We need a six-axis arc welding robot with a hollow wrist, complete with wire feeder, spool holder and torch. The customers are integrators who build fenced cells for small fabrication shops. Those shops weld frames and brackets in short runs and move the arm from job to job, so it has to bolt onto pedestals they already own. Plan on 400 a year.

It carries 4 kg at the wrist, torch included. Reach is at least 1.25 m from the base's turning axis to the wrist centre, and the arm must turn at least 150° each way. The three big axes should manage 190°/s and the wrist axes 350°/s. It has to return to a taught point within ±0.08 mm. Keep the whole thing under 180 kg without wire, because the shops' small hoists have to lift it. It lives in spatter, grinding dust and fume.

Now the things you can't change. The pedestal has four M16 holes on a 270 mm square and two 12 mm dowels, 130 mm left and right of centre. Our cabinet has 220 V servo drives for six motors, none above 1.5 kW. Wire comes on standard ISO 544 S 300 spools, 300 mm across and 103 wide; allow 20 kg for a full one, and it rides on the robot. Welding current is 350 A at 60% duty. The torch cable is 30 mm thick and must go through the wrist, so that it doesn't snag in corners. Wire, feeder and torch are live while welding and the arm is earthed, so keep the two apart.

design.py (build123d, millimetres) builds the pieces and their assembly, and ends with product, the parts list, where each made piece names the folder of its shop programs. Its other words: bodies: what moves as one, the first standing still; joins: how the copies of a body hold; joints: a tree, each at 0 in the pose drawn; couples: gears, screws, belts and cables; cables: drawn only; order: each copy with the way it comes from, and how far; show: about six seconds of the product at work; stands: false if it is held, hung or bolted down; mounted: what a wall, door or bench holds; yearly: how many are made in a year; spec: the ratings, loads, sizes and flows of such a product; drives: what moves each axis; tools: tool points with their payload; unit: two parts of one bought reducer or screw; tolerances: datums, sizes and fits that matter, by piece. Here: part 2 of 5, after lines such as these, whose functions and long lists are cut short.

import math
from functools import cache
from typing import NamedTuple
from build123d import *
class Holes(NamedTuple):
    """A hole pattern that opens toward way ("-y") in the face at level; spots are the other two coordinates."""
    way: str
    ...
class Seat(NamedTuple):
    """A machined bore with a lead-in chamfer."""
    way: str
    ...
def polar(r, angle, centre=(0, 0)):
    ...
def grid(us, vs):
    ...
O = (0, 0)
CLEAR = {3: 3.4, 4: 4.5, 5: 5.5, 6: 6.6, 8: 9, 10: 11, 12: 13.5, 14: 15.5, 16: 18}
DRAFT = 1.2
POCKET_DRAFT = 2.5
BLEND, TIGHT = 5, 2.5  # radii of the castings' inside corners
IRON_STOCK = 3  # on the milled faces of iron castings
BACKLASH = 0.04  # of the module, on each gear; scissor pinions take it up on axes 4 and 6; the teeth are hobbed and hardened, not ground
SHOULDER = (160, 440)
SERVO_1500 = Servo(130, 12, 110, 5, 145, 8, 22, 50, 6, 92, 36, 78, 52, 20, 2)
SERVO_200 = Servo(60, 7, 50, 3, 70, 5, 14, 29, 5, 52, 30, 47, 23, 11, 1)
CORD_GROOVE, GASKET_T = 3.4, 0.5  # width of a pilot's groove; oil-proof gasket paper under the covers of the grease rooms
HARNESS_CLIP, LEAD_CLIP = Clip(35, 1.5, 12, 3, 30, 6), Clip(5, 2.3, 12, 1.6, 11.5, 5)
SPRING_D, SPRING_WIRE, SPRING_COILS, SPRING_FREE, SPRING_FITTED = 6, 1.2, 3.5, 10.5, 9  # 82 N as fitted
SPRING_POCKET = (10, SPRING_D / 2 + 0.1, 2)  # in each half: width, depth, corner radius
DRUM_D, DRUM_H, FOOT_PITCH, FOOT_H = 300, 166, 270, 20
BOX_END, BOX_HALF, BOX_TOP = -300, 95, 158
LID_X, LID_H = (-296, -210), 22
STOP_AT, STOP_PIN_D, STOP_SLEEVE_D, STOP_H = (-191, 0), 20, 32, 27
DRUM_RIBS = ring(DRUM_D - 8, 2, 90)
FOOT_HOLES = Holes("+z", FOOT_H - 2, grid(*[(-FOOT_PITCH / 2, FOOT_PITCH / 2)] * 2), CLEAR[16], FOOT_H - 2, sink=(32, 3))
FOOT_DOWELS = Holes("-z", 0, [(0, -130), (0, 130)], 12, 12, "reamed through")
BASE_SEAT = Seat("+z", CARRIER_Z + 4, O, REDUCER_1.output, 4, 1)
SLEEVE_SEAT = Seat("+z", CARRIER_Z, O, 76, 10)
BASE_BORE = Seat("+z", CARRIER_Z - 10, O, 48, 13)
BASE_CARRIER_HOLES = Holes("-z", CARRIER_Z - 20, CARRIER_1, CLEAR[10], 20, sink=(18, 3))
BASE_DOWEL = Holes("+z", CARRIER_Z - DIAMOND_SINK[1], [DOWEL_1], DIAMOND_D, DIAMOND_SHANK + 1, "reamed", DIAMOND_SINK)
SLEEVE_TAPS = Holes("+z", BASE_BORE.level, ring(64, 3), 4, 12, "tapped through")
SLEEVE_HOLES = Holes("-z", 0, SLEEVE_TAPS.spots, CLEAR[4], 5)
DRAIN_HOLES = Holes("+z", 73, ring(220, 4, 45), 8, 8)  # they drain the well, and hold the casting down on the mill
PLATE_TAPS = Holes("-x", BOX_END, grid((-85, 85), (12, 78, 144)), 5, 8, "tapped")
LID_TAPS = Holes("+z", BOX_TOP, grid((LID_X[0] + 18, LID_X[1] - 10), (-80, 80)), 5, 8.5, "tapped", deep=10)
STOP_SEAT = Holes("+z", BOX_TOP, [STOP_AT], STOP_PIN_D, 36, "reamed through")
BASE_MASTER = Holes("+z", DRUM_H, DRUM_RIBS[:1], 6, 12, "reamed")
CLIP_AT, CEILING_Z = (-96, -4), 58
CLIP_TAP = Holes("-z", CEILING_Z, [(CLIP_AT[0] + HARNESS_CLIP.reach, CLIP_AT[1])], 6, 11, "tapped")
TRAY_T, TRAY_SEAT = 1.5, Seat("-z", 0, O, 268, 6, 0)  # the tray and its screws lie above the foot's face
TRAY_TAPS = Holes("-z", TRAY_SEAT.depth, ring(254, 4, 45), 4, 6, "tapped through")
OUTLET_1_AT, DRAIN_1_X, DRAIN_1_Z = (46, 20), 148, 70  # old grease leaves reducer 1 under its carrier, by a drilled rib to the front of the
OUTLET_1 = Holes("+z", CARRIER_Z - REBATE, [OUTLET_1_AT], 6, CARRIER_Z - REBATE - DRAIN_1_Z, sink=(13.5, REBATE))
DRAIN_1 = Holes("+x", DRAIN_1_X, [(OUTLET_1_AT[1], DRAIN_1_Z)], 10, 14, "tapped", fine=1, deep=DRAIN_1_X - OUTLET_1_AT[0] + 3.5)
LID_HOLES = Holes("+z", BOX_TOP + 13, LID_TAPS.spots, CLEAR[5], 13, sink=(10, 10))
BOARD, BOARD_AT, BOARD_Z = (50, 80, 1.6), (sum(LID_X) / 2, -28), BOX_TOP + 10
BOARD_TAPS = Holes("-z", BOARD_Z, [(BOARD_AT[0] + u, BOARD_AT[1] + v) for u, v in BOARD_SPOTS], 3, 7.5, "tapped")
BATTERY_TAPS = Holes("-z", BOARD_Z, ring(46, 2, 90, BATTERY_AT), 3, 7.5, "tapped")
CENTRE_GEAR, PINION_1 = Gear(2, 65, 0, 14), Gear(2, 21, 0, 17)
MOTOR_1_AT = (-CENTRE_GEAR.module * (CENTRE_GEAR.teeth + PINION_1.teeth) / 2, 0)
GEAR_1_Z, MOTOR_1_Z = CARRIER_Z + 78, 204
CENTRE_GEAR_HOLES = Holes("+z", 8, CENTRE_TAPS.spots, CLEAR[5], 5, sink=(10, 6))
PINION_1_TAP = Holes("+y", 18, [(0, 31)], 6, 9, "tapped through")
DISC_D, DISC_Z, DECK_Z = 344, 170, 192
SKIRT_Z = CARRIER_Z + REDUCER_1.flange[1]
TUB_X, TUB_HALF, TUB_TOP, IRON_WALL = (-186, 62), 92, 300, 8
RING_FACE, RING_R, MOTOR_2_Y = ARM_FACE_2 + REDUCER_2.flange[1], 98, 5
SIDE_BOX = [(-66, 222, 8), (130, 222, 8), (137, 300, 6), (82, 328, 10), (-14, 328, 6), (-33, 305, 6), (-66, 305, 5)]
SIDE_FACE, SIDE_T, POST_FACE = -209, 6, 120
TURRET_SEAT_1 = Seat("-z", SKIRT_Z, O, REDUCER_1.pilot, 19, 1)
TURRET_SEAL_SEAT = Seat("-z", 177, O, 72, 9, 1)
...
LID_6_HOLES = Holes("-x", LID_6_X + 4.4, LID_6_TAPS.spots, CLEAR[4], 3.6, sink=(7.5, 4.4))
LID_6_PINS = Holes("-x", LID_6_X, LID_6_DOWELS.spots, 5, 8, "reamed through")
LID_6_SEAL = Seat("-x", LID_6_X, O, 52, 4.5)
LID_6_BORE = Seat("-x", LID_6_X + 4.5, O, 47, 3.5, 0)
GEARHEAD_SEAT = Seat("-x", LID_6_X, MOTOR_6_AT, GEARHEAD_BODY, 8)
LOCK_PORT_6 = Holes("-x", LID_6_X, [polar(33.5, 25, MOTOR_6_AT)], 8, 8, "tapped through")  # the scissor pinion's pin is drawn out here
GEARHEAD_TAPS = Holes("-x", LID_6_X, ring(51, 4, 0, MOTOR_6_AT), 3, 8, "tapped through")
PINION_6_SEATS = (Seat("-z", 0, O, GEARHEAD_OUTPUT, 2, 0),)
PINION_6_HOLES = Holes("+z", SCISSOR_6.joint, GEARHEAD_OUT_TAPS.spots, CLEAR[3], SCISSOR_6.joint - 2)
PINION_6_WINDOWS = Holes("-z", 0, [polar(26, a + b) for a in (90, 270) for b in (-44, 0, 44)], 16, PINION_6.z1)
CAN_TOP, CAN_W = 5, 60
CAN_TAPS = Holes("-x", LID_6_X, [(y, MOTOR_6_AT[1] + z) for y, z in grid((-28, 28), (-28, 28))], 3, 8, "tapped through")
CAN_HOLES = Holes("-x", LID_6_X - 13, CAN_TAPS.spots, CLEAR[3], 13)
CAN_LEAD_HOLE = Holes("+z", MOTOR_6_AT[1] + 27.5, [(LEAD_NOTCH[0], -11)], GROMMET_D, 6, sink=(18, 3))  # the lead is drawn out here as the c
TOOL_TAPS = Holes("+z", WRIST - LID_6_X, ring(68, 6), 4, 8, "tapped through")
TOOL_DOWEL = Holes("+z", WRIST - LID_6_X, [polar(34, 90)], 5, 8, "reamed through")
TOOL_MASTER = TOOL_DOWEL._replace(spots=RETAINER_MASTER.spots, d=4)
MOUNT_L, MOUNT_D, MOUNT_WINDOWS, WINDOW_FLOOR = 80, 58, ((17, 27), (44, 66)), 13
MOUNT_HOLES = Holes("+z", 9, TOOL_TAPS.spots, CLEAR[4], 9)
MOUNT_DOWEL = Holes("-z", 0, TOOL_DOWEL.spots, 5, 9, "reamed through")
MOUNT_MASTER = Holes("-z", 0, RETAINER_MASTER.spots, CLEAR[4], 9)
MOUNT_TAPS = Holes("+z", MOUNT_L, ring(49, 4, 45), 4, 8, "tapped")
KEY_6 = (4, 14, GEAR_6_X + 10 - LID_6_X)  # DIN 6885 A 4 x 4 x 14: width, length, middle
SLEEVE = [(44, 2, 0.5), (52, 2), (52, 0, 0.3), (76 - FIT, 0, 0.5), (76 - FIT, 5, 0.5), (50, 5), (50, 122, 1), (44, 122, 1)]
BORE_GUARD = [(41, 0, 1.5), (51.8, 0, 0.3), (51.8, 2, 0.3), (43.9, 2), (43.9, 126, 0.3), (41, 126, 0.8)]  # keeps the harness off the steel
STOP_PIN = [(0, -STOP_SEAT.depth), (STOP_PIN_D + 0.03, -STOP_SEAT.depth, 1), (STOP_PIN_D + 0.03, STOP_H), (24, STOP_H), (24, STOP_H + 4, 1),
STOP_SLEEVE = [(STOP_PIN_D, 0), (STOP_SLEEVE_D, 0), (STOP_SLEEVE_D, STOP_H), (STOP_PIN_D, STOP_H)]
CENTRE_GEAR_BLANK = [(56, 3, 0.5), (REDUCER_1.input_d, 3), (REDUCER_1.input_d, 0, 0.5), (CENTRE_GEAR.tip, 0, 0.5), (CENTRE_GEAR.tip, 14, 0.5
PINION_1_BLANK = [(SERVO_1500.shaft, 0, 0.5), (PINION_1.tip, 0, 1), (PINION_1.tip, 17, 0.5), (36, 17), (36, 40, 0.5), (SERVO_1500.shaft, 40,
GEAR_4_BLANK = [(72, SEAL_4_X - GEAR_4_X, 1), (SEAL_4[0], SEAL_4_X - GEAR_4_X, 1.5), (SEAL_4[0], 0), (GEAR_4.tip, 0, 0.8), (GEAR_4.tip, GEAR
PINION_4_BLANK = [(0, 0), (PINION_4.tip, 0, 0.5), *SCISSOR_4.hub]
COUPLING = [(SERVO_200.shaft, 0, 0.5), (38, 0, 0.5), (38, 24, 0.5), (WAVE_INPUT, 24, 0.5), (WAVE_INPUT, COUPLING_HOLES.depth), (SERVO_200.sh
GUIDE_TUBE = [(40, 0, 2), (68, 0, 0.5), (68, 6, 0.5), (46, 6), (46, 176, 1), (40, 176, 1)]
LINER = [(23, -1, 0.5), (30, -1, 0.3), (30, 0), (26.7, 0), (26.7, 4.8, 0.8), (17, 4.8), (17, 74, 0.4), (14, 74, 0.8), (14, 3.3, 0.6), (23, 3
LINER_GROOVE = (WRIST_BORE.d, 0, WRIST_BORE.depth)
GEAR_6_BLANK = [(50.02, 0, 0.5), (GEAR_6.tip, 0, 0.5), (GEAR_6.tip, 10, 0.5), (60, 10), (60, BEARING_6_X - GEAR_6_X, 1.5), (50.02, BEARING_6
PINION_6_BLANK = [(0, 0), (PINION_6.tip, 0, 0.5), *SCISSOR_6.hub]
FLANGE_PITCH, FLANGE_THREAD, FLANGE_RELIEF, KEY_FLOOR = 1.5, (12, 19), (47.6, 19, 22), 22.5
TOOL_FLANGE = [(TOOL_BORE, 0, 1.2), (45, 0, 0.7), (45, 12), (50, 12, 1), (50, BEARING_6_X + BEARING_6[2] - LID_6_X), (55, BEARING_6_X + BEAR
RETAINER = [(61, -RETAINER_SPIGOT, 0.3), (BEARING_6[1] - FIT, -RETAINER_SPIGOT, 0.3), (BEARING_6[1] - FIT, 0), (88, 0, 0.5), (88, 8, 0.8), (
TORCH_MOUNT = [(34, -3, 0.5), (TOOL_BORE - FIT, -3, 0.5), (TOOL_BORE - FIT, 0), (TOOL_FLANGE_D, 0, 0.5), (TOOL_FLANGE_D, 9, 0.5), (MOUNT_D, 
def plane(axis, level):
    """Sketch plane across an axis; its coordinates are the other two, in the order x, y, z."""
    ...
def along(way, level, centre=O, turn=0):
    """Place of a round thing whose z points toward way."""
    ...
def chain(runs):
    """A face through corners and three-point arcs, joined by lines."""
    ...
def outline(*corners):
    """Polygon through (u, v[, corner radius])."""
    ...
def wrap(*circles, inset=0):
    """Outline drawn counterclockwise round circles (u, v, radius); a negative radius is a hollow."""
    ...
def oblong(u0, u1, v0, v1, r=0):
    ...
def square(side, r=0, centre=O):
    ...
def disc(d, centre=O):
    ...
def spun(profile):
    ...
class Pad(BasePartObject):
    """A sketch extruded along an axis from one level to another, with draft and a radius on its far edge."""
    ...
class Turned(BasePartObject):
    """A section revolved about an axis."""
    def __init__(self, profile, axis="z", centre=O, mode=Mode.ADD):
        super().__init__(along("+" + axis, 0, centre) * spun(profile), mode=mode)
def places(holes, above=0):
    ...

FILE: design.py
def drill(*patterns):
    cuts = []
    for h in patterns:
        top = [(0, h.sink[1]), h.sink, (h.sink[0], 0)] if h.sink else [(0, 0)]
        end = [(0, -h.depth)]
        if "through" not in h.kind:
            pilot = h.d - (h.pitch if h.kind == "tapped" else 0.2)
            end = [*((pilot, -z) for z in sorted({h.depth, h.drilled})), (0, -h.drilled - 0.18 * pilot)]
        hole = spun([*top, (h.d, 0), (h.d, -h.depth), *end])
        cuts += [place * hole for place in places(h)]
    if cuts:
        add(cuts, mode=Mode.SUBTRACT)


def bore(*seats):
    mouth = lambda s: [(s.d + 2 * s.lead, 0), (s.d, -s.lead)] if s.lead else [(s.d, 0)]
    add([along(s.way, s.level, s.centre) * spun([(0, 0), *mouth(s), (s.d, -s.depth), (0, -s.depth)]) for s in seats], mode=Mode.SUBTRACT)


def groove(d, z0, z1):
    add(spun([(d, z0), (d + 6, z0), (d + 6, z1), (d, z1)]), mode=Mode.SUBTRACT)


def passing(taps, thickness):
    """Clearance holes in a plate that lies on tapped holes."""
    return Holes(taps.way, taps.level + thickness * float(taps.way[0] + "1"), taps.spots, CLEAR[taps.d], thickness)


def corners(part):
    """Edges at which two faces meet at an angle."""
    beside = {}
    for face in part.faces():
        for edge in face.edges():
            beside.setdefault(edge, []).append(face)
    return ShapeList(e for e, f in beside.items() if len(f) == 2 and f[0].normal_at(e @ 0.5).get_angle(f[1].normal_at(e @ 0.5)) > 6)


def blend(casting, r, *spots):
    """Rounds the inside corners whose middles lie at these spots."""
    for spot in spots:
        fillet(min(casting.edges(), key=lambda e: (e @ 0.5 - Vector(spot)).length), r)


def toothed(gear):
    """Involute spur outline, 20 degrees, with a tooth on +x."""
    pitch_r = gear.module * gear.teeth / 2
    base_r, root_r, top_r = pitch_r * math.cos(math.radians(20)), pitch_r - 1.25 * gear.module, gear.tip / 2 + 0.1
    involute = lambda r: math.tan(math.acos(base_r / r)) - math.acos(base_r / r)
    half = lambda r: math.degrees(gear.module * (math.pi / 2 - BACKLASH) / (2 * pitch_r) + involute(pitch_r) - involute(max(r, base_r)))
    flank, step, runs = (max(base_r, root_r), pitch_r, top_r), 360 / gear.teeth, []
    for k in range(gear.teeth):
        runs += [[polar(r, k * step - half(r)) for r in flank], [polar(r, k * step + half(r)) for r in flank[::-1]]]
        runs += [[polar(root_r, k * step + a) for a in (half(root_r), step / 2, step - half(root_r))]]
    return chain(runs)


def keyway(shaft, key):
    """DIN 6885 keyway of a hub, on +x."""
    return oblong(0, shaft / 2 + 0.45 * key, -key / 2, key / 2)


def folded(path, t, r):
    """Section of a sheet that lies left of the path, with right-angled left bends of inner radius r."""
    points = [Vector(p) for p in path]
    lefts = [(b - a).normalized().rotate(Axis.Z, 90) * t for a, b in zip(points, points[1:])]
    inner = [p + a + b for p, a, b in zip(points, [Vector(), *lefts], [*lefts, Vector()])]
    side = lambda ps, radius: [(p.X, p.Y, radius)[:3 if 0 < k < len(ps) - 1 else 2] for k, p in enumerate(ps)]
    return outline(*side(points, r + t), *side(inner[::-1], r))


# ---------------------------------------------------------------- castings
# A skin is the outside of a casting, with stock on the faces that are milled; a room is what its cores leave.
def base_skin(stock=0):
    reach = FOOT_PITCH / math.sqrt(2)
    with BuildPart(mode=Mode.PRIVATE) as foot:
        Pad(wrap((130, 0, 34), (reach, 0, 29)), "z", -IRON_STOCK, 80, DRAFT)
        Pad(outline((90, -IRON_STOCK), (225, -IRON_STOCK), (225, FOOT_H + 2), (213, FOOT_H + 2), (138, 76), (90, 76)), "y", -40, 40, mode=Mode.INTERSECT)
        Pad(outline((reach - 30, -17, 14), (reach + 50, -28), (reach + 50, 28), (reach - 30, 17, 14)), "z", 80, FOOT_H, POCKET_DRAFT, 2, Mode.SUBTRACT)
    with BuildPart() as skin:
        Pad(disc(DRUM_D), "z", -IRON_STOCK, DRUM_H, DRAFT, 2)
        Pad(oblong(BOX_END - 12, -60, -BOX_HALF - 2, BOX_HALF + 2), "z", -IRON_STOCK, BOX_TOP - 3, DRAFT, 2)
        fillet(skin.edges(Select.NEW), BLEND)
        Pad(oblong(LID_X[0], STOP_AT[0] + 20, -90, 90, 8), "z", BOX_TOP - 4, BOX_TOP + stock, DRAFT)
        for spot in DRUM_RIBS:
            Pad(disc(30, spot), "z", -IRON_STOCK, DRUM_H + 1, DRAFT)
        with PolarLocations(0, 4, 45):
            add(foot.part)
        fillet(skin.edges(Select.NEW), BLEND)
        Pad(oblong(BOX_END - stock, DRUM_D, -DRUM_D, DRUM_D), "z", -stock, DRUM_H, mode=Mode.INTERSECT)
        blend(skin, TIGHT, (-171, 0, 155))
    return skin.part


def drain_rib():
    (y, z), = DRAIN_1.spots
    with BuildPart() as rib:
        Pad(outline((y - 9, z - 10, 4), (y + 9, z - 10, 4), (y + 12, z), (y + 9, z + 10, 4), (y - 9, z + 10, 4), (y - 12, z)), "x", 60, DRAIN_1_X - 2)
    return rib.part


def base_room():
    with BuildPart() as room:
        Pad(oblong(-87, 87, 7, 146, 8), "x", BOX_END + 14, -110)
        Pad(disc(DRUM_D - 4), "z", 0, BOX_TOP, mode=Mode.SUBTRACT)
        Pad(disc(50, STOP_AT), "z", BOX_TOP, BOX_TOP - STOP_SEAT.depth, 5, 2, Mode.SUBTRACT)
        Turned([(0, -10), (240, -10), (240, 12), (283, 12, 3), (281, 65, 4), (176, 65), (160, CEILING_Z), (42, CEILING_Z), (42, 95), (0, 95)])
        Pad(oblong(-74, 74, 13, 60, 8), "x", -160, -100)
        Pad(oblong(-77, 77, 20, 134, 8), "x", BOX_END + 20, BOX_END - 15)
        Pad(oblong(LID_X[0] + 12, LID_X[1] - 11, -73, 73, 6), "z", 130, BOX_TOP + 10)
        add(drain_rib(), mode=Mode.SUBTRACT)
    return room.part


def base_well(stock=0):
    with BuildPart() as well:  # round reducer 1
        Turned([(0, BASE_SEAT.level + stock), (164, BASE_SEAT.level + stock), (170, 73, 2), (275, 73, 4), (279, DRUM_H + 1), (0, DRUM_H + 1)])
        add(drain_rib(), mode=Mode.SUBTRACT)
    return well.part


def make_base():
    with BuildPart() as base:
        add(base_skin())
        add([base_room(), base_well()], mode=Mode.SUBTRACT)
        bore(BASE_SEAT, SLEEVE_SEAT, BASE_BORE, TRAY_SEAT)
        drill(FOOT_HOLES, FOOT_DOWELS, BASE_CARRIER_HOLES, BASE_DOWEL, SLEEVE_TAPS, DRAIN_HOLES, PLATE_TAPS, LID_TAPS, STOP_SEAT, BASE_MASTER, CLIP_TAP, TRAY_TAPS, DRAIN_1, OUTLET_1)
    return base.part


def hollowed(skin, room, *patterns):
    with BuildPart() as cover:
        add(skin)
        add(room, mode=Mode.SUBTRACT)
        drill(*patterns)
    return cover.part


def box_lid_skin(stock=0):
    with BuildPart() as skin:
        Pad(oblong(*LID_X, -91, 91, 8), "z", BOX_TOP - stock, BOX_TOP + LID_H, DRAFT, 3)
    return skin.part


def box_lid_room(stock=0):
    with BuildPart() as room:
        Pad(oblong(LID_X[0] + 6, LID_X[1] - 6, -74, 74, 6), "z", BOX_TOP - 4, BOX_TOP + LID_H - 5, POCKET_DRAFT, 3)
        for spot in BOARD_TAPS.spots + BATTERY_TAPS.spots:
            Pad(disc(9, spot), "z", BOX_TOP + LID_H - 4, BOARD_Z - stock, 5, mode=Mode.SUBTRACT)
            fillet(room.edges(Select.NEW), 2)
    return room.part


def make_box_lid():
    return hollowed(box_lid_skin(), box_lid_room(), LID_HOLES, BOARD_TAPS, BATTERY_TAPS)


def gusset(front, start, end, axis, side, edge=0):
    """A rib that is drawn along y with draft, and has the outline side when seen along axis."""
    with BuildPart() as rib:
        Pad(front, "y", start, end, DRAFT)
        Pad(side, axis, -400, 400, mode=Mode.INTERSECT)
        if edge:
            fillet(rib.faces().sort_by(Axis.Z)[-1].edges(), edge)
    return rib.part


TURRET_LEG = [(58, 185), (160, 185), (254, 420, 30), (160, 500), (62, 440)]


def turret_skin(stock=0):
    tub = outline((TUB_X[0], TUB_TOP - 1), (TUB_X[0], 226, 20), (-140, 184), (TUB_X[1], 184), (TUB_X[1], TUB_TOP - 1))
    with BuildPart() as skin:
        Turned([(0, DECK_Z), (DISC_D - 22, DECK_Z), (DISC_D, DECK_Z - 7, 1.5), (DISC_D, DISC_Z, 1.5), (DISC_D - 22, DISC_Z), (DISC_D - 36, 181), (200, 181, 4), (198, SKIRT_Z - stock), (0, SKIRT_Z - stock)])
        Pad(outline((0, DECK_Z), (175, DECK_Z - 3.5), (175, DECK_Z + 1), (-175, DECK_Z + 1), (-175, DECK_Z - 3.5)), "x", -175, 175, mode=Mode.SUBTRACT)  # draft
        for spot in TURRET_TAPS_1.spots:
            Pad(disc(26, spot), "z", 183, SKIRT_Z - stock, DRAFT)
        Pad(disc(72, MOTOR_1_AT), "z", 183, 145, DRAFT, 5)
        for side in (-1, 1):
            Pad(outline((148, 188.5), (148, 169, 2), (166, 169), (174, 163, 3), (204, 163, 3), (204, 188.5, 3)), "y", 0, side * 22, DRAFT)  # stop lug of axis 1
            Pad(tub, "y", 0, side * TUB_HALF, DRAFT, 3)
        Pad(outline(*TURRET_LEG), "y", 0, RING_FACE + 4, DRAFT, 6)
        Pad(outline((58, 185), (160, 185), (228, 355), (61, 355)), "y", 0, 4, DRAFT, 3)
        add(gusset(oblong(127, 139, 185, 302), 0, 72, "x", outline((0, 188), (70, 188), (0, 300))))
        for y in (-8, 3):
            Pad(outline((150, 186), (198, 186), (198, 290), (150, 290)), "y", 0, y, DRAFT)  # rib over the stop lug
        Turned([(0, RING_FACE - stock), (2 * RING_R - 1.5, RING_FACE - stock), (2 * RING_R, -46), (168, -4), (168, MOTOR_2_Y + stock), (0, MOTOR_2_Y + stock)], "y", SHOULDER)
        Pad(outline((36, 470, 3), (80, 436), (90, 486), (36, 486, 3)), "y", -24, -56, DRAFT, 2)  # zero mark lug
        Pad(disc(24, GREASE_2.spots[0]), "z", SHOULDER[1] + 80, GREASE_2.level + 2, edge=2)
        Pad(outline(*SIDE_BOX), "y", -TUB_HALF - 2, SIDE_FACE - stock, DRAFT)
        Pad(oblong(-64, 110, 220, 297), "y", -60, -100, DRAFT)
        Pad(outline((-43, 296), (112, 296), (112, 332), (82, 376, 4), (36, 376, 6)), "y", -TUB_HALF - 2, -105, DRAFT, 2)  # cheek
        Pad(outline((60, 290), (111, 290), (111, 331), (81, 375), (60, 375)), "y", -66, -96)
        add(gusset(oblong(-130, -45, 226, 304), -93.5, -160, "z", outline((-124, -93.5), (-64, -158), (-50, -158), (-50, -93.5)), 3))
        Pad(oblong(-125, -55, 221, 294), "y", -88, -94.5, 5)
        Pad(oblong(*REAR_STOP_2), "z", 322, 332, 5, 2)
        Pad(disc(EYE_BOSS_D, EYE_TAPS.spots[1]), "z", EYE_BOSS_Z, EYE_TAPS.level + 2)
        add(gusset(oblong(-76, -58, 238, 297), 88, 124, "x", outline((88, 240), (122, 280), (122, 295), (88, 295))))
        for spot in POST_TAPS.spots:
            Pad(disc(28, spot), "y", TUB_HALF - 2, POST_FACE + stock, 3)
        for spot in LEAD_GLAND_TAPS.spots:
            Pad(disc(28, spot), "y", TUB_HALF - 2, TUB_HALF + 3, 5)
        Pad(disc(50, LINE_GLAND_TAP.spots[0]), "y", -TUB_HALF + 2, -TUB_HALF - 3, 5)
        blend(skin, BLEND, (-154, 0, 181), (-39, 92, 190), (-39, -92, 190))  # disc and tub
        blend(skin, TIGHT, (149, 0, 357), (137, -72, 345), (-175, -92, 256), (5, -94, 296), (22, 92, 266), (22, 92, 232), (154, -26, 531))  # ring and low bosses
        blend(skin, BLEND, (-3, -92, 221), (36, -105, 328), (111, -72, 310), (REAR_STOP_2[1], -140, 327), (66, -56, 468))  # side box, cheek and lugs
        blend(skin, BLEND, (139, 4, 243), (127, 4, 243), (-58, 92, 269), (-76, 92, 269), (-22, 92, 276), (-22, 92, 226), (-122, 0, 181))  # ribs and high bosses
        Pad(oblong(*TUB_RIM), "z", TUB_TOP - 8, TUB_TOP + stock)
        for spot in RIM_BOSSES:
            Turned([(0, TUB_TOP - 16), (18, TUB_TOP - 16, 5), (18, TUB_TOP - 2, 1), (0, TUB_TOP - 2)], "z", spot)
    return skin.part


def turret_room():
    w = IRON_WALL
    with BuildPart() as room:
        Pad(outline((50, 194), (151, 194, 6), (230, 392), (70, 392), (70, 280, 4), (50, 280)), "y", -63, -7)
        Pad(disc(2 * RING_R - 4, SHOULDER), "y", -70, 0, mode=Mode.SUBTRACT)
        Pad(oblong(40, 240, 362, 400), "y", -70, 0, mode=Mode.SUBTRACT)
        Pad(outline((TUB_X[0] + w + 1, 286, 3), (TUB_X[0] + w + 1, 229, 12), (-139, DECK_Z, 5), (TUB_X[1] - w, DECK_Z, 5), (TUB_X[1] - w, 286, 3)), "y", w - TUB_HALF, TUB_HALF - w)
        Pad(square(134, 14, MOTOR_1_AT), "z", 180, MOTOR_1_Z + 3, mode=Mode.SUBTRACT)
        Pad(oblong(*TUB_MOUTH), "z", 280, TUB_TOP + 12)
        Turned([(0, SKIRT_Z - 12), (170, SKIRT_Z - 12), (170, 177, 8), (46, 177), (46, 200), (0, 200)])
        Pad(disc(56, MOTOR_1_AT), "z", 215, 152, edge=2)
        Turned([(0, RING_FACE - 12), (154, RING_FACE - 12), (154, -51), (148, -51), (148, -17, 8), (104, -17), (104, MOTOR_2_Y + 12), (0, MOTOR_2_Y + 12)], "y", SHOULDER)
        Pad(outline((-48, 231, 5), (121, 231, 5), (127, 294, 4), (80, 319, 6), (-10, 319, 4), (-29, 296, 6), (-48, 296, 4)), "y", -102, SIDE_FACE + 14)
        Pad(outline((-106, -101.5, 4), (-57, -153), (-57, -194, 4), (-40, -194), (-40, -101.5)), "z", 233, 295)
        (x, y), r = EYE_TAPS.spots[0], EYE_TAPS.sink[0] / 2 + w + 1
        Pad(outline((-120, -88), (-120, y - r), (x + r, y - r, r), (x + r, -88)), "z", TUB_TOP, EYE_BOSS_Z, 15, 3, Mode.SUBTRACT)  # corner boss under the right eye
        Pad(oblong(62, 102, 232, 288, 6), "y", -110, -72, edge=4)
        Pad(outline((-45, 241, 6), (112, 241, 6), (116, 290, 6), (78, 309, 6), (-6, 309, 6), (-45, 280, 6)), "y", SIDE_FACE + 20, SIDE_FACE - 12)
        Pad(oblong(-44, 48, 233, 283, 10), "y", -80, -116)
        (x0, x1), (_, y, z0, z1) = CONDUIT_WALL, TURRET_WINDOW
        Pad(oblong(x0, 150, z0 - 11, 340, 6), "y", y + 13, SIDE_FACE - IRON_STOCK, mode=Mode.SUBTRACT)  # walls of the bay in which the conduits leave
        Pad(oblong(x1, 150, z0 - 3, 335, 1), "y", y + 5, SIDE_FACE - 12)
        Pad(oblong(x0 - 8, x0, z0 - 3, z1 + 3), "y", y + 5, SIDE_FACE - 12)
        Pad(oblong(x0, x1, z0, z1), "y", y, SIDE_FACE - 12)
    return room.part

def make_turret():
    with BuildPart() as turret:
        add(turret_skin())
        add(turret_room(), mode=Mode.SUBTRACT)
        Pad(square(136, 14, MOTOR_1_AT), "z", MOTOR_1_Z, MOTOR_1_Z + 8, mode=Mode.SUBTRACT)
        bore(TURRET_SEAT_1, TURRET_SEAL_SEAT, TURRET_BORE, MOTOR_1_REBATE, MOTOR_1_SEAT, TURRET_SEAT_2, MOTOR_2_REBATE, MOTOR_2_SEAT)
        drill(TURRET_TAPS_1, MOTOR_1_TAPS, TURRET_TAPS_2, MOTOR_2_TAPS, HOOD_TAPS, EYE_TAPS, SIDE_TAPS, POST_TAPS, LEAD_GLAND_TAPS, LINE_GLAND_TAP, GREASE_1, GREASE_2, DRAIN_2, TURRET_MASTER_1, TURRET_MASTER_2, ANCHOR_TAPS)
    return turret.part


def hood(inset):
    """The faceted crown of the turret cover, or the room under it."""
    w, low = inset, TUB_TOP - 30
    with BuildPart() as crown:
        Pad(outline((-184 + 1.1 * w, low), (56 - w, low), (52 - w, 414 - w), (-25, 414 - w), (-130 + 0.8 * w, 396 - w)), "y", -90, 90)
        Pad(outline((-79 + w, low), (79 - w, low), (73 - w, 378 - w / 2), (36 - w / 2, 424 - w), (-36 + w / 2, 424 - w), (-73 + w, 378 - w / 2)), "x", -200, 70, mode=Mode.INTERSECT)
        fillet([e for e in corners(crown.part) if e.center().Z > low + 1], 11 - w)
        Pad(outline((-80, 416 - 1.2 * w), (80, 336 - 1.2 * w), (80, 430), (-80, 430)), "y", -80, -69 + w, 4, 2 + w, Mode.SUBTRACT)  # slanted step beside reducer 2
    return crown.part


def turret_cover_skin(stock=0):
    with BuildPart() as skin:
        add(hood(0))
        split(bisect_by=plane("z", HOOD_Z + 1))
        Pad(oblong(TUB_X[0] + 2, 57, -TUB_HALF, TUB_HALF, 8), "z", HOOD_Z - stock, TUB_TOP + HOOD_FLANGE, 2, 1.5)
        blend(skin, BLEND, (-56, 77, 306))
    return skin.part


def make_turret_cover():
    return hollowed(turret_cover_skin(), hood(ALU_WALL), HOOD_HOLES)


def lower_arm_skin(stock=0):
    side = wrap(*ARM_SIDE)
    with BuildPart() as skin:
        Pad(side, "y", ARM_PARTING, ARM_OUTER - 5, DRAFT)
        Pad(outline((-100, -95), (-100, 655), (-137, 655), (-139, 560, 80), (ARM_OUTER, 448, 60), (ARM_OUTER, 82, 50), (-144, -12, 60), (-144, -95)), "x", -100, 100, mode=Mode.INTERSECT)
        fillet([e for e in corners(skin.part) if e.center().Y < ARM_PARTING - 5], 9)
        Pad(side, "y", ARM_PARTING, ARM_INNER, DRAFT, 4)
        Pad(disc(154), "y", ARM_PARTING, ARM_SEAT_2.level + stock, 5)
        Pad(disc(2 * HUB_3_R - 4, ELBOW_AT), "y", ARM_PARTING, ARM_SEAT_3.level + stock, DRAFT)
        for z in ARM_CLAMPS:
            Pad(oblong(ARM_BOW - 38, ARM_BOW + 38, z - 13, z + 13, 4), "y", ARM_OUTER + 2, ARM_CLAMP_TAPS.level - stock, 5)
        for taps, way in ((REAR_BUFFER_TAPS, -1), (FRONT_BUFFER_TAPS, 1)):
            for y, z in taps.spots:
                lug = oblong(*sorted((ARM_BOW + way * 45, taps.level + way * 3)), z - 15, z + 15, 4)
                Pad(lug, "y", ARM_PARTING, min(y - 14, -134), DRAFT, 3)
                Pad(lug, "y", ARM_PARTING, y + 15, DRAFT, 3)
        x, z = BLOCK_TAPS.level - 3, STOP_BLOCK_Z - 1
        horn = outline((-52, z - 62), (-52, z), (-27, z + 38), (x, z + 38, 3), (x, z), (-118, z, 3), (-108, z - 20, 20))  # carries the stop block
        Pad(horn, "y", ARM_PARTING, -133, DRAFT, 2)
        Pad(horn, "y", ARM_PARTING, -108, DRAFT, 2)
        blend(skin, TIGHT, (-77, ARM_INNER, 0))
        blend(skin, BLEND, (26, ARM_INNER, 634), (44, ARM_INNER, 142), (43, -134, 455), (-76, -144, 498), (-84, -144, 125))
    return skin.part


ARM_WINDOWS = (([(0, 0, 71), (19, 114, 20), (-31, 114, 20)], FLOOR_2), ([(-42, 466, 19), (8, 466, 19), (*ELBOW_AT, 48)], FLOOR_3))


def lower_arm_room():
    with BuildPart() as room:
        Pad(oblong(ARM_BOW - 54, ARM_BOW + 52, ARM_OUTER + 7, FLOOR_3, 7), "z", 96, 440)
        Pad(oblong(ARM_BOW - 42, ARM_BOW + 46, ARM_OUTER + 9, FLOOR_3, 7), "z", 430, 470)
        for circles, floor in ARM_WINDOWS:
            Pad(wrap(*circles, inset=-2), "y", ARM_OUTER - 10, floor, DRAFT, 4)
        Pad(disc(15, *ARM_EARTH_TAP.spots), "y", FLOOR_3, ARM_EARTH_TAP.level - 2, 5, mode=Mode.SUBTRACT)
        for spot in ARM_CLAMP_TAPS.spots:
            Pad(disc(16, spot), "y", ARM_OUTER, ARM_CLAMP_TAPS.level + ARM_CLAMP_TAPS.depth, 5, mode=Mode.SUBTRACT)
    return room.part


def make_lower_arm():
    with BuildPart() as arm:
        add(lower_arm_skin())
        add(lower_arm_room(), mode=Mode.SUBTRACT)
        for taps, way in ((REAR_BUFFER_TAPS, -1), (FRONT_BUFFER_TAPS, 1)):
            for spot in taps.spots:
                Pad(oblong(-160, -70, spot[1] - 20, spot[1] + 20), "x", taps.level, taps.level + 4 * way, mode=Mode.SUBTRACT)
        Pad(wrap((BLOCK_TAPS.level - 6, STOP_BLOCK_Z - 2, 6), (BLOCK_TAPS.level - 6, STOP_BLOCK_Z + 50, 6)), "y", -100, -140, mode=Mode.SUBTRACT)
        bore(ARM_SEAT_2, ARM_SEAT_3)
        drill(ARM_HOLES_2, ARM_HOLES_3, ARM_DOWEL_2, ARM_DOWEL_3, ARM_CLAMP_TAPS, ARM_FIXING, REAR_BUFFER_TAPS, FRONT_BUFFER_TAPS, BLOCK_TAPS, ARM_EARTH_TAP, ARM_MASTER_2, ARM_MASTER_3, *SPARE_TAPS)
    return arm.part


def gear_case(lobe=True):
    """Front outline of the elbow: the side box, the ring round axis 4 and the lobe of its drive."""
    box = [(ELBOW_SIDE + 9, ELBOW_BOX_Z[1] - 10, 8), (ELBOW_SIDE + 9, ELBOW_BOX_Z[0] + 10, 8)]
    if not lobe:
        return wrap(*box, (*AXIS_4, CASE_R), (-8, ELBOW_BOX_Z[1] - 60, 60))
    return wrap(*box, (*AXIS_4, CASE_R), (*LOBE, LOBE_R), (*polar(133, 23, AXIS_4), -26), (*AXIS_4, CASE_R), (-8, ELBOW_BOX_Z[1] - 60, 60))


def elbow_skin(stock=0):
    web = outline((60, -46), (152, 96), (152, 175), (54, 175), (54, SHELF_Z - 3, 5), (-84, SHELF_Z - 3, 5), (-74, 0))
    shelf = oblong(-86, 34, SHELF_Z - 19, SHELF_Z + 3.5, 2.5)
    with BuildPart(mode=Mode.PRIVATE) as lug:  # carries the buffer that meets the stop block
        Pad(outline(*STOP_LUG), "y", 0, STOP_LUG_END, DRAFT)
        Pad(disc(2 * ELBOW_HUB_R + 6), "y", ELBOW_FACE + 2, STOP_LUG_END - 1, -DRAFT, mode=Mode.SUBTRACT)
    with BuildPart() as skin:
        Pad(disc(2 * ELBOW_HUB_R + 3), "y", 0, ELBOW_FACE - stock, DRAFT)
        Pad(disc(112), "y", 0, MOTOR_3_Y + stock, 10)
        Pad(web, "y", 0, -58, DRAFT, 4)
        Pad(outline((-69, 91, 3), (-69, 50, 3), (-16, 91, 3)), "y", -60, 1, DRAFT, mode=Mode.SUBTRACT)
        for y in (-44, 44):
            Pad(shelf, "y", 0, y, DRAFT, 2)
        Pad(outline((5, 84, 2), (72, 84, 6), (84, 112), (70, 112), (62, 92, 3), (5, 92, 2)), "y", -50, -80, DRAFT)  # rib
        add(lug.part)
        Pad(disc(24, GREASE_3.spots[0]), "x", -66, GREASE_3.level - 2, edge=2)
        Pad(gear_case(), "x", CASE_FACE + stock, CASE_BACK, edge=5)
        Pad(wrap((*AXIS_4, 67), (*LOBE, 43)), "x", ELBOW_REAR - stock, CASE_BACK + 2)
        Turned([(0, 84), (84, 84), (102, 102), (102, CASE_BACK + 2), (0, CASE_BACK + 2)], "x", LOBE)
        Pad(outline((61, ELBOW_BOX_Z[0] + 1, 28), (CASE_FACE - 1, ELBOW_BOX_Z[0] + 1, 4), (CASE_FACE - 1, ELBOW_BOX_Z[1] + 1, 4), (61, ELBOW_BOX_Z[1] + 1, 8)), "y", -34, ELBOW_SIDE - stock, DRAFT)
        for taps in (GREASE_4, BOX_PORT):
            Pad(disc(22, *taps.spots), "z", taps.level - 10, taps.level + 2, edge=2)
        blend(skin, BLEND, (12, -58, 76), (124, 146, 153), (-26, 0, 96), (62, -65, 217), (-77, -42, -8), (89, 0, 133))
        blend(skin, TIGHT, (-56, 0, 0), (38, -58, 84), (55, -33, 141), (68, -35, -38), (85, -29, -7), (151, -30, 100))
        Pad(outline(*FRONT_STOP_3), "y", 0, ELBOW_SIDE + 1, DRAFT)
        blend(skin, TIGHT, (113, -82, 104), (143, -80, 103), (127, -58, 82))  # root of the front stop lug
    return skin.part


def gear_room(wall):
    """Front outline of the grease room of axis 4."""
    return wrap((ELBOW_SIDE + 19, ELBOW_BOX_Z[1] - 19, 18), (ELBOW_SIDE + 19, ELBOW_BOX_Z[0] + 19, 18), (*AXIS_4, CASE_R), (-8, ELBOW_BOX_Z[1] - 60, 60), inset=wall)


def elbow_room():
    with BuildPart(mode=Mode.PRIVATE) as gears:
        Pad(gear_room(8), "x", CASE_FACE + 12, CASE_BACK + 7, edge=4)
        for spot in [*CASE_TAPS.spots, *CASE_DOWELS.spots, *grid((-98,), (134, ELBOW_BLOCK_AT[1], 296))]:
            Pad(disc(18, spot), "x", CASE_FACE + 12, CASE_BACK, mode=Mode.SUBTRACT)
    with BuildPart() as room:
        Pad(wrap((*AXIS_4, 60), (*LOBE, 36)), "x", ELBOW_REAR + 15, 102, edge=3)
        Pad(disc(78, LOBE), "x", ELBOW_REAR, CASE_BACK, mode=Mode.SUBTRACT)
        add(gears.part)
        Turned([(0, ELBOW_REAR - 12), (44, ELBOW_REAR - 12), (44, 67), (60, 67), (60, WAVE_4_X + 3), (80, WAVE_4_X + 3), (80, CASE_BACK + 7), (92, CASE_BACK + 7), (92, CASE_FACE + 12), (0, CASE_FACE + 12)], "x", LOBE)
        Turned([(0, ELBOW_REAR - 12), (112, ELBOW_REAR - 12), (112, 64), (121, 68), (121, SEAL_4_X - 10), (102, SEAL_4_X + 1), (102, CASE_FACE), (0, CASE_FACE)], "x", AXIS_4)  # its cone leads the seal in
        Pad(outline((71, 113, 20), (124, 113, 8), (124, 301, 8), (71, 301, 8)), "y", ELBOW_SIDE + 8, -42, edge=4)
        for spot in [*ELBOW_COVER_TAPS.spots[:2], ELBOW_BLOCK_TAPS.spots[1]]:
            Pad(disc(14, spot), "y", ELBOW_SIDE, ELBOW_SIDE + 17, mode=Mode.SUBTRACT)
        Pad(oblong(93, 120, 150, 280, 8), "y", ELBOW_SIDE + 20, ELBOW_SIDE - 12)
        Pad(outline((86, 10, 3), (134, 82, 6), (134, 92, 4), (118, 92), (118, 190), (66, 190), (66, 105, 6), (33, 105, 6), (33, 68, 4), (66, 38, 20)), "y", -10, -51, edge=2)
        Pad(oblong(*LEAD_WINDOW), "y", -14, 12)
    return room.part


def elbow_hub_room():
    with BuildPart() as room:
        Turned([(0, ELBOW_FACE - 12), (118, ELBOW_FACE - 12), (118, -51), (114, -51), (114, -44), (132, -40), (132, -16, 6), (64, -16), (64, MOTOR_3_Y + 12), (0, MOTOR_3_Y + 12)], "y")
    return room.part


def make_elbow_housing():
    with BuildPart() as housing:
        add(elbow_skin())
        add([elbow_room(), elbow_hub_room()], mode=Mode.SUBTRACT)
        Pad(oblong(-90, 44, -50, 50), "z", SHELF_Z, SHELF_Z + 5, mode=Mode.SUBTRACT)
        Pad(oblong(76, 112, STOP_LUG_END, -79), "z", LUG_BUFFER_TAP.level, 0, mode=Mode.SUBTRACT)
        bore(ELBOW_SEAT, MOTOR_3_REBATE, MOTOR_3_SEAT, WAVE_4_ROOM, WAVE_4_SEAT, MOTOR_4_SEAT, SEAL_4_SEAT, SEAL_4_SHOULDER)
        drill(ELBOW_TAPS, MOTOR_3_TAPS, WAVE_4_TAPS, MOTOR_4_TAPS, REAR_PLATE_TAPS, FEEDER_PLUG_TAPS, CASE_TAPS, CASE_DOWELS, ELBOW_COVER_TAPS, ELBOW_BLOCK_TAPS, SHELF_TAPS, GREASE_3, DRAIN_3)
        drill(CASE_THROUGH, GAS_GLAND_TAP, GREASE_4, BOX_PORT, LUG_BUFFER_TAP, ELBOW_MASTER)
    return housing.part


def gear_cover_casting(stock=0):
    with BuildPart() as cover:
        Pad(wrap((*polar(40, LOBE_ANGLE, AXIS_4), LOBE_R - 1), (*LOBE, LOBE_R - 0.5)), "x", CASE_FACE + 2, LOBE_FRONT, DRAFT, 4)
        Pad(gear_case(), "x", GEAR_COVER_FACE - stock, CASE_FACE + 8, DRAFT)
        Pad(gear_case(lobe=False), "x", GEAR_COVER_FACE - stock, GEAR_COVER_FRONT, DRAFT, 3)
        Pad(disc(26, *CROWN_TAP.spots), "x", GEAR_COVER_FACE - stock, CROWN_TAP.level, DRAFT, 1.5)
        Pad(disc(GEAR_COVER_BORE.d - 5, AXIS_4), "x", GEAR_COVER_FRONT, CASE_FACE - 4, POCKET_DRAFT, mode=Mode.SUBTRACT)
        Pad(disc(BEARING_4[1] - 5, AXIS_4), "x", GEAR_COVER_FRONT, BEARING_4_X + 2.5, POCKET_DRAFT, 3, Mode.SUBTRACT)
        blend(cover, BLEND, (LOBE_FRONT, 96, 169))
    return cover.part


def gear_cover_room():
    with BuildPart() as room:
        Pad(gear_room(9), "x", CASE_FACE - 4, GEAR_COVER_FRONT - DRAIN_4.depth)
        Pad(oblong(-110, -40, 90, 320), "x", CASE_FACE - 4, GEAR_COVER_FRONT, mode=Mode.INTERSECT)
        Pad(disc(92, LOBE), "x", CASE_FACE - 4, LOBE_FRONT - 6)
        for d, spot in [(BEARING_4[1] + 10, AXIS_4), *((20, spot) for spot in CASE_TAPS.spots + CASE_DOWELS.spots)]:
            Pad(disc(d, spot), "x", CASE_FACE - 4, GEAR_COVER_FRONT, mode=Mode.SUBTRACT)
        Pad(disc(18, *LOCK_PORT_4.spots), "x", LOBE_FRONT, LOBE_FRONT - LOCK_PORT_4.depth, mode=Mode.SUBTRACT)
    return room.part


def make_gear_cover():
    with BuildPart() as cover:
        add(gear_cover_casting())
        add(gear_cover_room(), mode=Mode.SUBTRACT)
        bore(BEARING_4_SEAT, GEAR_COVER_BORE)
        drill(BEARING_4_TAPS, GEAR_COVER_HOLES, GEAR_COVER_DOWELS, DRAIN_4, COVER_MASTER, LOCK_PORT_4, CROWN_TAP)
    return cover.part


def make_gear_cover_gasket():
    with BuildPart() as gasket:
        Pad(gear_case(), "x", CASE_FACE, GEAR_COVER_FACE)
        for opening in (gear_room(8), disc(92, LOBE)):
            Pad(opening, "x", CASE_FACE, GEAR_COVER_FACE, mode=Mode.SUBTRACT)
        for spot in CASE_TAPS.spots[:-3] + CASE_DOWELS.spots:
            Pad(disc(17, spot), "x", CASE_FACE, GEAR_COVER_FACE)
        drill(passing(CASE_TAPS, GASKET_T), passing(CASE_DOWELS, GASKET_T))
    return gasket.part


def elbow_cover_skin(stock=0):
    y0, y1 = ELBOW_SIDE - 8, ELBOW_COVER_TOP
    with BuildPart() as skin:
        Pad(oblong(65, 154, 124, 306, 8), "y", ELBOW_SIDE + stock, y0, 2)
        loft([plane("y", y0) * oblong(65.5, 153.5, 124.5, 305.5, 7.5), plane("y", y1 + 1) * oblong(88, 150, 136, 286, 8)], ruled=True)
        Pad(oblong(88, 150, 136, 286, 8), "y", y1 + 1, y1 - stock, 10)
        for x, z in ELBOW_COVER_HOLES.spots:
            Pad(wrap((x, z, 7.5), (x + math.copysign(14, x - 110), z + math.copysign(14, z - 215), 20)), "y", y1 - 5, y0, POCKET_DRAFT, mode=Mode.SUBTRACT)
    return skin.part


def elbow_window(lip=0, past=0):
    x0, x1, y0, y1 = ELBOW_WINDOW
    return outline((x0 - lip, y1 + past), (x0 - lip, y0 - lip, 14 + lip), (x1 + lip, y0 - lip, 14 + lip), (x1 + lip, y1 + past))


def elbow_cover_room():
    y0, y1 = ELBOW_SIDE + 4, ELBOW_COVER_TOP + ELBOW_CLAMP_TAPS.depth
    with BuildPart() as room:
        Pad(outline((72, y0), (72, y0 - 12), (88, y1, 4), (143, y1, 4), (147, y0)), "z", ELBOW_WALL[1], 282)
        Pad(elbow_window(past=4), "z", 120, ELBOW_WALL[1])  # way in for the conduits
    return room.part


def make_elbow_cover():
    return hollowed(elbow_cover_skin(), elbow_cover_room(), ELBOW_COVER_HOLES, ELBOW_CLAMP_TAPS)


def forearm_skin(stock=0):
    with BuildPart() as skin:
        Pad(wrap(*FOREARM_SIDE), "y", BEAM_FACE, ROOT_LEFT + 5, DRAFT)
        Pad(outline((180, -100), (700, -100), (700, BEAM_INNER), (455, BEAM_INNER, 170), (345, ROOT_LEFT, 70), (180, ROOT_LEFT)), "z", -130, 110, mode=Mode.INTERSECT)
        fillet([e for e in corners(skin.part) if e.center().Y > BEAM_FACE + 5], 8)
        with BuildPart(mode=Mode.SUBTRACT):  # the root's left side follows the ring of axis 4
            Pad(oblong(10, 90, -130, 110), "x", 180, 440)
            Pad(disc(208, (-10, -10)), "x", 180, 440, mode=Mode.SUBTRACT)
        if stock:
            Pad(wrap(*FOREARM_SIDE), "y", BEAM_FACE, BEAM_FACE - stock)
        Turned([(0, ROOT_BORE.level - stock), (ROOT_PILOT.d + 2 * stock, ROOT_BORE.level - stock, ROOT_PILOT.lead), (ROOT_PILOT.d + 2 * stock, FOREARM_ROOT - stock), (112, FOREARM_ROOT - stock), (112, 204), (0, 204)], "x")
        Pad(disc(93, AXIS_5), "y", BEAM_INNER - 9, WAVE_5_ROOM.level + stock, DRAFT)
        blend(skin, BLEND, (197, -40, -40), (594, BEAM_INNER, 8))
    return skin.part


def forearm_room(stock=0):
    (x5, z5), w = MOTOR_5_AT, FOREARM_WALL
    with BuildPart(mode=Mode.PRIVATE) as root:  # the tunnel for the torch cable, and the room of motor 5 over it
        Pad(wrap(*FOREARM_SIDE, inset=w), "y", BEAM_FACE, ROOT_LEFT - w, DRAFT)
        Pad(oblong(180, 326, BEAM_INNER, ROOT_LEFT), "z", -130, 110, mode=Mode.INTERSECT)
        with BuildPart(mode=Mode.SUBTRACT):
            Pad(oblong(10, 90, -130, 110), "x", 180, 440)
            Pad(disc(208 - 2 * w, (-10, -10)), "x", 180, 440, mode=Mode.SUBTRACT)
        Pad(disc(112), "x", 180, 207, edge=2, mode=Mode.SUBTRACT)
        Pad(oblong(262, 340, 24, z5 - 24, 2), "y", BEAM_FACE, ROOT_LEFT, mode=Mode.SUBTRACT)
    with BuildPart() as room:
        Pad(wrap(*FOREARM_SIDE, inset=w), "y", BEAM_FACE - 12, BEAM_FLOOR, DRAFT, 3)
        Pad(oblong(x5 - 41, x5 + 41, z5 - 28, 92, 5), "y", BEAM_INNER, MOTOR_5_Y - 2.5, mode=Mode.SUBTRACT)
        for spot in COVER_BOSSES:
            Pad(disc(COVER_BOSS_D, spot), "y", BEAM_INNER, BEAM_FACE - stock, POCKET_DRAFT, mode=Mode.SUBTRACT)
        add(root.part)
        Pad(square(46, 4, MOTOR_5_AT), "y", BEAM_FACE, 36)
        Pad(outline((BEAM_INNER, -103, 8), (56, -103, 52), (56, 25, 8), (BEAM_INNER, 25, 8)), "x", 332, 300)
        Pad(outline((BEAM_INNER, -125), (75, -125), (75, 10), (30, 82, 30), (BEAM_INNER, 82, 8)), "x", 331, 400)
        Pad(outline((399, -125), (560, -125), (560, 55), (412, 82), (399, 82)), "y", BEAM_INNER, 75)
        Pad(disc(60), "x", ROOT_BORE.level - 12, 210)
    return room.part


MOTOR_5_PAD = (MOTOR_5_AT[0] - 44, MOTOR_5_AT[0] + 44, MOTOR_5_AT[1] - 30, MOTOR_5_AT[1] + MOTOR_PLATE_HALF + 1, 5)


def make_forearm():
    with BuildPart() as forearm:
        add(forearm_skin())
        add(forearm_room(), mode=Mode.SUBTRACT)
        Pad(oblong(*MOTOR_5_PAD), "y", MOTOR_5_Y, BEAM_FACE, mode=Mode.SUBTRACT)
        bore(ROOT_BORE, WAVE_5_ROOM, WAVE_5_SEAT, GUARD_SEAT)
        drill(ROOT_TAPS, WAVE_5_TAPS, MOTOR_5_TAPS, BELT_COVER_TAPS, BELT_COVER_REAR_TAP, BELT_COVER_POST, FIXING_TAPS, FLOOR_LEAD_HOLE, FLOOR_CLIP_TAPS, GUARD_TAPS, TIP_TAP, FOREARM_MASTER_4, FOREARM_MASTER_5)
    return forearm.part


def belt_cover_crown(inset):
    return outline((180, -70), (180, BEAM_FACE - 4 + inset), (252, COVER_OUTER + inset, 30), (700, COVER_OUTER + inset), (700, -70))

def scallop(spot):
    """Room for a screw's head that runs out through the nearest edge of the belt cover."""
    edge = wrap(*FOREARM_SIDE, inset=-6).outer_wire().closest_points(Vector(spot))[0]
    return wrap((*spot, 6.5), (edge.X, edge.Y, 7.5))


def belt_cover_skin(stock=0):
    with BuildPart() as skin:
        Pad(wrap(*FOREARM_SIDE), "y", BEAM_FACE + stock, COVER_OUTER - 2, DRAFT)
        Pad(belt_cover_crown(0), "z", -130, 110, mode=Mode.INTERSECT)
        fillet([e for e in corners(skin.part) if e.center().Y < BEAM_FACE - 2], 7)
        for pocket in [disc(13, *BELT_COVER_POST.spots), *map(scallop, BELT_COVER_TAPS.spots)]:
            Pad(pocket, "y", COVER_OUTER, BELT_COVER_HOLES.level - 2, POCKET_DRAFT, mode=Mode.SUBTRACT)
    return skin.part


def belt_cover_room():
    with BuildPart() as room:
        Pad(wrap(*FOREARM_SIDE, inset=4.5), "y", BEAM_FACE + 4, COVER_OUTER, DRAFT)
        Pad(belt_cover_crown(ALU_WALL), "z", -130, 110, mode=Mode.INTERSECT)
        fillet([e for e in corners(room.part) if e.center().Y < BEAM_FACE + 3], 3)
        for spot in COVER_BOSSES:
            Pad(disc(20, spot), "y", COVER_OUTER, BEAM_FACE + 5, POCKET_DRAFT, mode=Mode.SUBTRACT)
    return room.part


def make_belt_cover():
    return hollowed(belt_cover_skin(), belt_cover_room(), BELT_COVER_HOLES, BELT_COVER_REAR_HOLE)


def wrist_arm_casting(stock=0):
    side = wrap((0, 0, WRIST_R), (CASE_6_FRONT - 4, 4 - WRIST_R, 4), (CASE_6_FRONT - 4, WRIST_R - 4, 4))
    with BuildPart() as arm:
        Pad(side, "y", WRIST_OUTER, WRIST_INNER, DRAFT, 3)
        Pad(disc(2 * WRIST_R - 1.5), "y", WRIST_INNER - 6, WRIST_HUB + stock, DRAFT)
        Pad(oblong(LID_6_X - 14.5, 200, -60, 60), "y", WRIST_INNER + 1, -WRIST_HALF + 2, 20, mode=Mode.SUBTRACT)
        Pad(oblong(62, 108, -32, 32, 10), "y", WRIST_INNER + 1, WRIST_OUTER + 9, 5, 4, Mode.SUBTRACT)
        blend(arm, BLEND, (-43, WRIST_INNER - 1, 0), (125, -44, 0))
    return arm.part


def make_wrist_arm():
    x, w, depth = LEAD_NOTCH
    with BuildPart() as arm:
        add(wrist_arm_casting())
        Pad(oblong(LID_6_X - 3, 200, -60, 60), "y", -WRIST_HALF, WRIST_INNER, mode=Mode.SUBTRACT)
        bore(WRIST_RELIEF, WRIST_ROOM, WRIST_SEAT, WRIST_POCKET, LOOP_ROOM, WRIST_BORE, BARB_ROOM)
        Pad(oblong(x - w / 2, x + w / 2, -50, -12), "y", WRIST_HUB, WRIST_HUB - depth, mode=Mode.SUBTRACT)
        drill(WRIST_HUB_HOLES, WRIST_CAP_TAPS, WRIST_END_HOLES, WRIST_END_DOWELS, WRIST_MASTER)
    return arm.part


def motor_can_skin(stock=0):
    with BuildPart() as skin:
        Pad(square(70, 7, MOTOR_6_AT), "x", LID_6_X + stock, CAN_HOLES.level, DRAFT, 1)
        Pad(square(68, 30, MOTOR_6_AT), "x", CAN_HOLES.level + 1, LID_6_X - 29, DRAFT, 2)
        Pad(square(CAN_W, 17, MOTOR_6_AT), "x", CAN_HOLES.level + 1, CAN_TOP, DRAFT, 5)
        blend(skin, BLEND, (104, 30, -80))
    return skin.part


def motor_can_room():
    with BuildPart() as room:
        Pad(square(CAN_W - 2 * ALU_WALL + 1, 12, MOTOR_6_AT), "x", LID_6_X + 10, CAN_TOP + ALU_WALL, DRAFT, 3)
        Pad(disc(61, MOTOR_6_AT), "x", LID_6_X + 10, LID_6_X - 22, DRAFT, 2)
    return room.part


def make_motor_can():
    return hollowed(motor_can_skin(), motor_can_room(), CAN_HOLES, CAN_LEAD_HOLE)


# ---------------------------------------------------------------- milled and turned pieces
def make_gear_case():
    d, w, depth = RETAINER_GROOVE
    with BuildPart() as case:
        Pad(outline(*CASE_6), "x", CASE_6_X, CASE_6_FRONT)
        bore(GEAR_6_ROOM, PINION_6_ROOM, BEARING_6_SEAT, CASE_6_BORE)
        Turned([(d - w, CASE_6_FRONT), (d + w, CASE_6_FRONT), (d + w, CASE_6_FRONT - depth), (d - w, CASE_6_FRONT - depth)], "x", mode=Mode.SUBTRACT)
        drill(LID_6_TAPS, LID_6_DOWELS, RETAINER_HOLES, CASE_6_TAPS, CASE_6_DOWELS)
    return case.part


def make_gear_case_lid():
    with BuildPart() as lid:
        Pad(outline(*CASE_6), "x", LID_6_X, LID_6_FACE)
        bore(LID_6_SEAL, LID_6_BORE, GEARHEAD_SEAT)
        drill(LID_6_HOLES, LID_6_PINS, GEARHEAD_TAPS, CAN_TAPS, LOCK_PORT_6)
    return lid.part


def make_gear_case_gasket():
    with BuildPart() as gasket:
        Pad(outline(*CASE_6), "x", LID_6_FACE, CASE_6_X)
        for room in (GEAR_6_ROOM, PINION_6_ROOM):
            Pad(disc(room.d, room.centre), "x", LID_6_FACE, CASE_6_X, mode=Mode.SUBTRACT)
        drill(passing(LID_6_TAPS, GASKET_T), passing(LID_6_DOWELS, GASKET_T))
    return gasket.part


def make_clip_block():
    x = HARNESS_CLIP.reach
    return plate(oblong(x - ANCHOR_BAR / 2, x + ANCHOR_BAR / 2, *ANCHOR_Y), "z", DECK_Z, DECK_Z + ANCHOR_BAR, passing(ANCHOR_TAPS, ANCHOR_BAR), ANCHOR_CLIP_TAP)


def make_stop_block():
    with BuildPart() as block:
        Pad(outline(*STOP_BLOCK), "z", STOP_TONGUE, STOP_BLOCK_T)
        Pad(outline(*STOP_NOSE), "z", 0, STOP_TONGUE)
        drill(STOP_BLOCK_HOLES)
    return block.part


def turned(profile, *patterns):
    with BuildPart() as piece:
        Turned(profile)
        drill(*patterns)
    return piece.part


def wheel(blank, gear, *patterns, key=None):
    with BuildPart() as piece:
        Turned(blank)
        Pad(Face(disc(gear.tip + 4).outer_wire(), [toothed(gear).outer_wire()]), "z", gear.z0, gear.z1, mode=Mode.SUBTRACT)
        if key:
            Pad(keyway(*key), "z", 0, 50, mode=Mode.SUBTRACT)
        drill(*patterns)
    return piece.part


def make_bore_sleeve():
    return turned(SLEEVE, SLEEVE_HOLES)


def make_bore_guard():
    return turned(BORE_GUARD)


def make_stop_pin():
    return turned(STOP_PIN)


def make_stop_sleeve():
    return turned(STOP_SLEEVE)


def make_centre_gear():
    return wheel(CENTRE_GEAR_BLANK, CENTRE_GEAR, CENTRE_GEAR_HOLES)


def make_pinion_1():
    return wheel(PINION_1_BLANK, PINION_1, PINION_1_TAP, key=(SERVO_1500.shaft, SERVO_1500.key))


def make_spindle_gear():
    return wheel(GEAR_4_BLANK, GEAR_4, GEAR_4_HOLES, GEAR_4_WINDOWS)


def spring_pocket(s, side):
    """The pocket on +x, whose end wall on this side bears the spring; the other half's bears its other end."""
    width, _, r = SPRING_POCKET
    wall = SPRING_FITTED / 2 - s.track * math.radians(s.play)
    return oblong(s.track - width / 2, s.track + width / 2, *sorted((side * wall, side * (wall - SPRING_FREE))), r)


def fixed_half(blank, s, seats, *patterns):
    with BuildPart() as pinion:
        add(wheel(blank, s.gear._replace(z1=s.joint)))
        groove(*s.groove)
        bore(*seats)
        with PolarLocations(0, s.springs):
            Pad(spring_pocket(s, -1), "z", s.joint, s.joint - SPRING_POCKET[1], mode=Mode.SUBTRACT)
        drill(s.lock_hole, *patterns)
    return pinion.part


def sprung_half(s, *patterns):
    with BuildPart() as half:
        add(wheel(s.half, s.gear._replace(z0=s.joint), s.lock_hole, *patterns))
        with PolarLocations(0, s.springs):
            Pad(spring_pocket(s, 1), "z", s.joint, s.joint + SPRING_POCKET[1], mode=Mode.SUBTRACT)
    return half.part


def make_pinion_4():
    return fixed_half(PINION_4_BLANK, SCISSOR_4, PINION_4_SEATS, PINION_4_HOLES)


def make_scissor_gear_4():
    return sprung_half(SCISSOR_4)


@cache
def make_scissor_spring():
    inner = SPRING_D - 2 * SPRING_WIRE
    return turned([(inner, 0), (SPRING_D, 0), (SPRING_D, SPRING_FITTED), (inner, SPRING_FITTED)])


def make_flange_gear():
    return wheel(GEAR_6_BLANK, GEAR_6, key=(BEARING_6[0], KEY_6[0]))


def make_pinion_6():
    return fixed_half(PINION_6_BLANK, SCISSOR_6, PINION_6_SEATS, PINION_6_HOLES, PINION_6_WINDOWS)


def make_scissor_gear_6():
    return sprung_half(SCISSOR_6, PINION_6_WINDOWS)


def make_coupling():
    with BuildPart() as hub:
        Turned(COUPLING)
        Pad(keyway(SERVO_200.shaft, SERVO_200.key), "z", 0, COUPLING_HOLES.depth, mode=Mode.SUBTRACT)
        drill(COUPLING_HOLES)
    return hub.part


def make_guide_tube():
    return turned(GUIDE_TUBE, GUIDE_HOLES)


def make_liner():
    with BuildPart() as liner:
        Turned(LINER)
        groove(*LINER_GROOVE)
    return liner.part


def make_lead_guard():
    """A collar on reducer 5 and a ramp between the belt's runs, whose roof carries the lead of motor 6 over the wrist pulley and steadies the liner."""
    (x0, x1), (z0, z1), under = GUARD_RAMP, GUARD_ROOF, GUARD_COLLAR[0][1]
    with BuildPart() as guard:
        Turned(GUARD_COLLAR)
        Pad(disc(GUARD_SEAT.d - 2, (GUARD_U, 0)), "z", -GUARD_SEAT.depth, GUARD_HOLES.level)
        Pad(outline((x0, under), (x1, under), (x1, z0 - 10), (x1 + 10, z0), (0, z0), (0, z1), (x1, z1, 20), (x0, GUARD_HOLES.level)), "y", -8, 8)
        Pad(disc(32), "z", z0, z1, edge=1)  # the belt goes on over it
        for y in (-8, 4.5):  # the lead twists freely between two cheeks, which stiffen the roof
            Pad(outline((x0, under), (x1, z0 - 10), (x1 + 10, z0), (-10, z0), (-10, z1), (-16, z1 + 6), (x1 - 2, z1 + 6, 20), (x0, GUARD_HOLES.level + 7, 3)), "y", y, y + 3.5)
        bore(Seat("-z", z0, O, 17.4, z1 - z0, 1))
        drill(GUARD_HOLES)
    return guard.part


def key_outline(width, length, middle):
    return wrap((0, middle - (length - width) / 2, width / 2), (0, middle + (length - width) / 2, width / 2))


def make_tool_flange():
    with BuildPart() as flange:
        Turned(TOOL_FLANGE)
        groove(*FLANGE_RELIEF)
        Pad(key_outline(*KEY_6), "x", KEY_FLOOR, 26, mode=Mode.SUBTRACT)
        drill(TOOL_TAPS, TOOL_DOWEL, TOOL_MASTER)
    return flange.part


def make_bearing_retainer():
    return turned(RETAINER, RETAINER_TAPS, RETAINER_MASTER)


def make_torch_mount():
    with BuildPart() as mount:
        Turned(TORCH_MOUNT)
        for z0, z1 in MOUNT_WINDOWS:
            for side in (-1, 1):
                Pad(oblong(-30, 30, z0, z1), "x", side * WINDOW_FLOOR, side * 30, mode=Mode.SUBTRACT)
        drill(MOUNT_HOLES, MOUNT_DOWEL, MOUNT_MASTER, MOUNT_TAPS)
    return mount.part


# ---------------------------------------------------------------- sheet pieces and the board
def plate(sketch, axis, start, end, *patterns):
    with BuildPart() as piece:
        Pad(sketch, axis, start, end)
        drill(*patterns)
    return piece.part
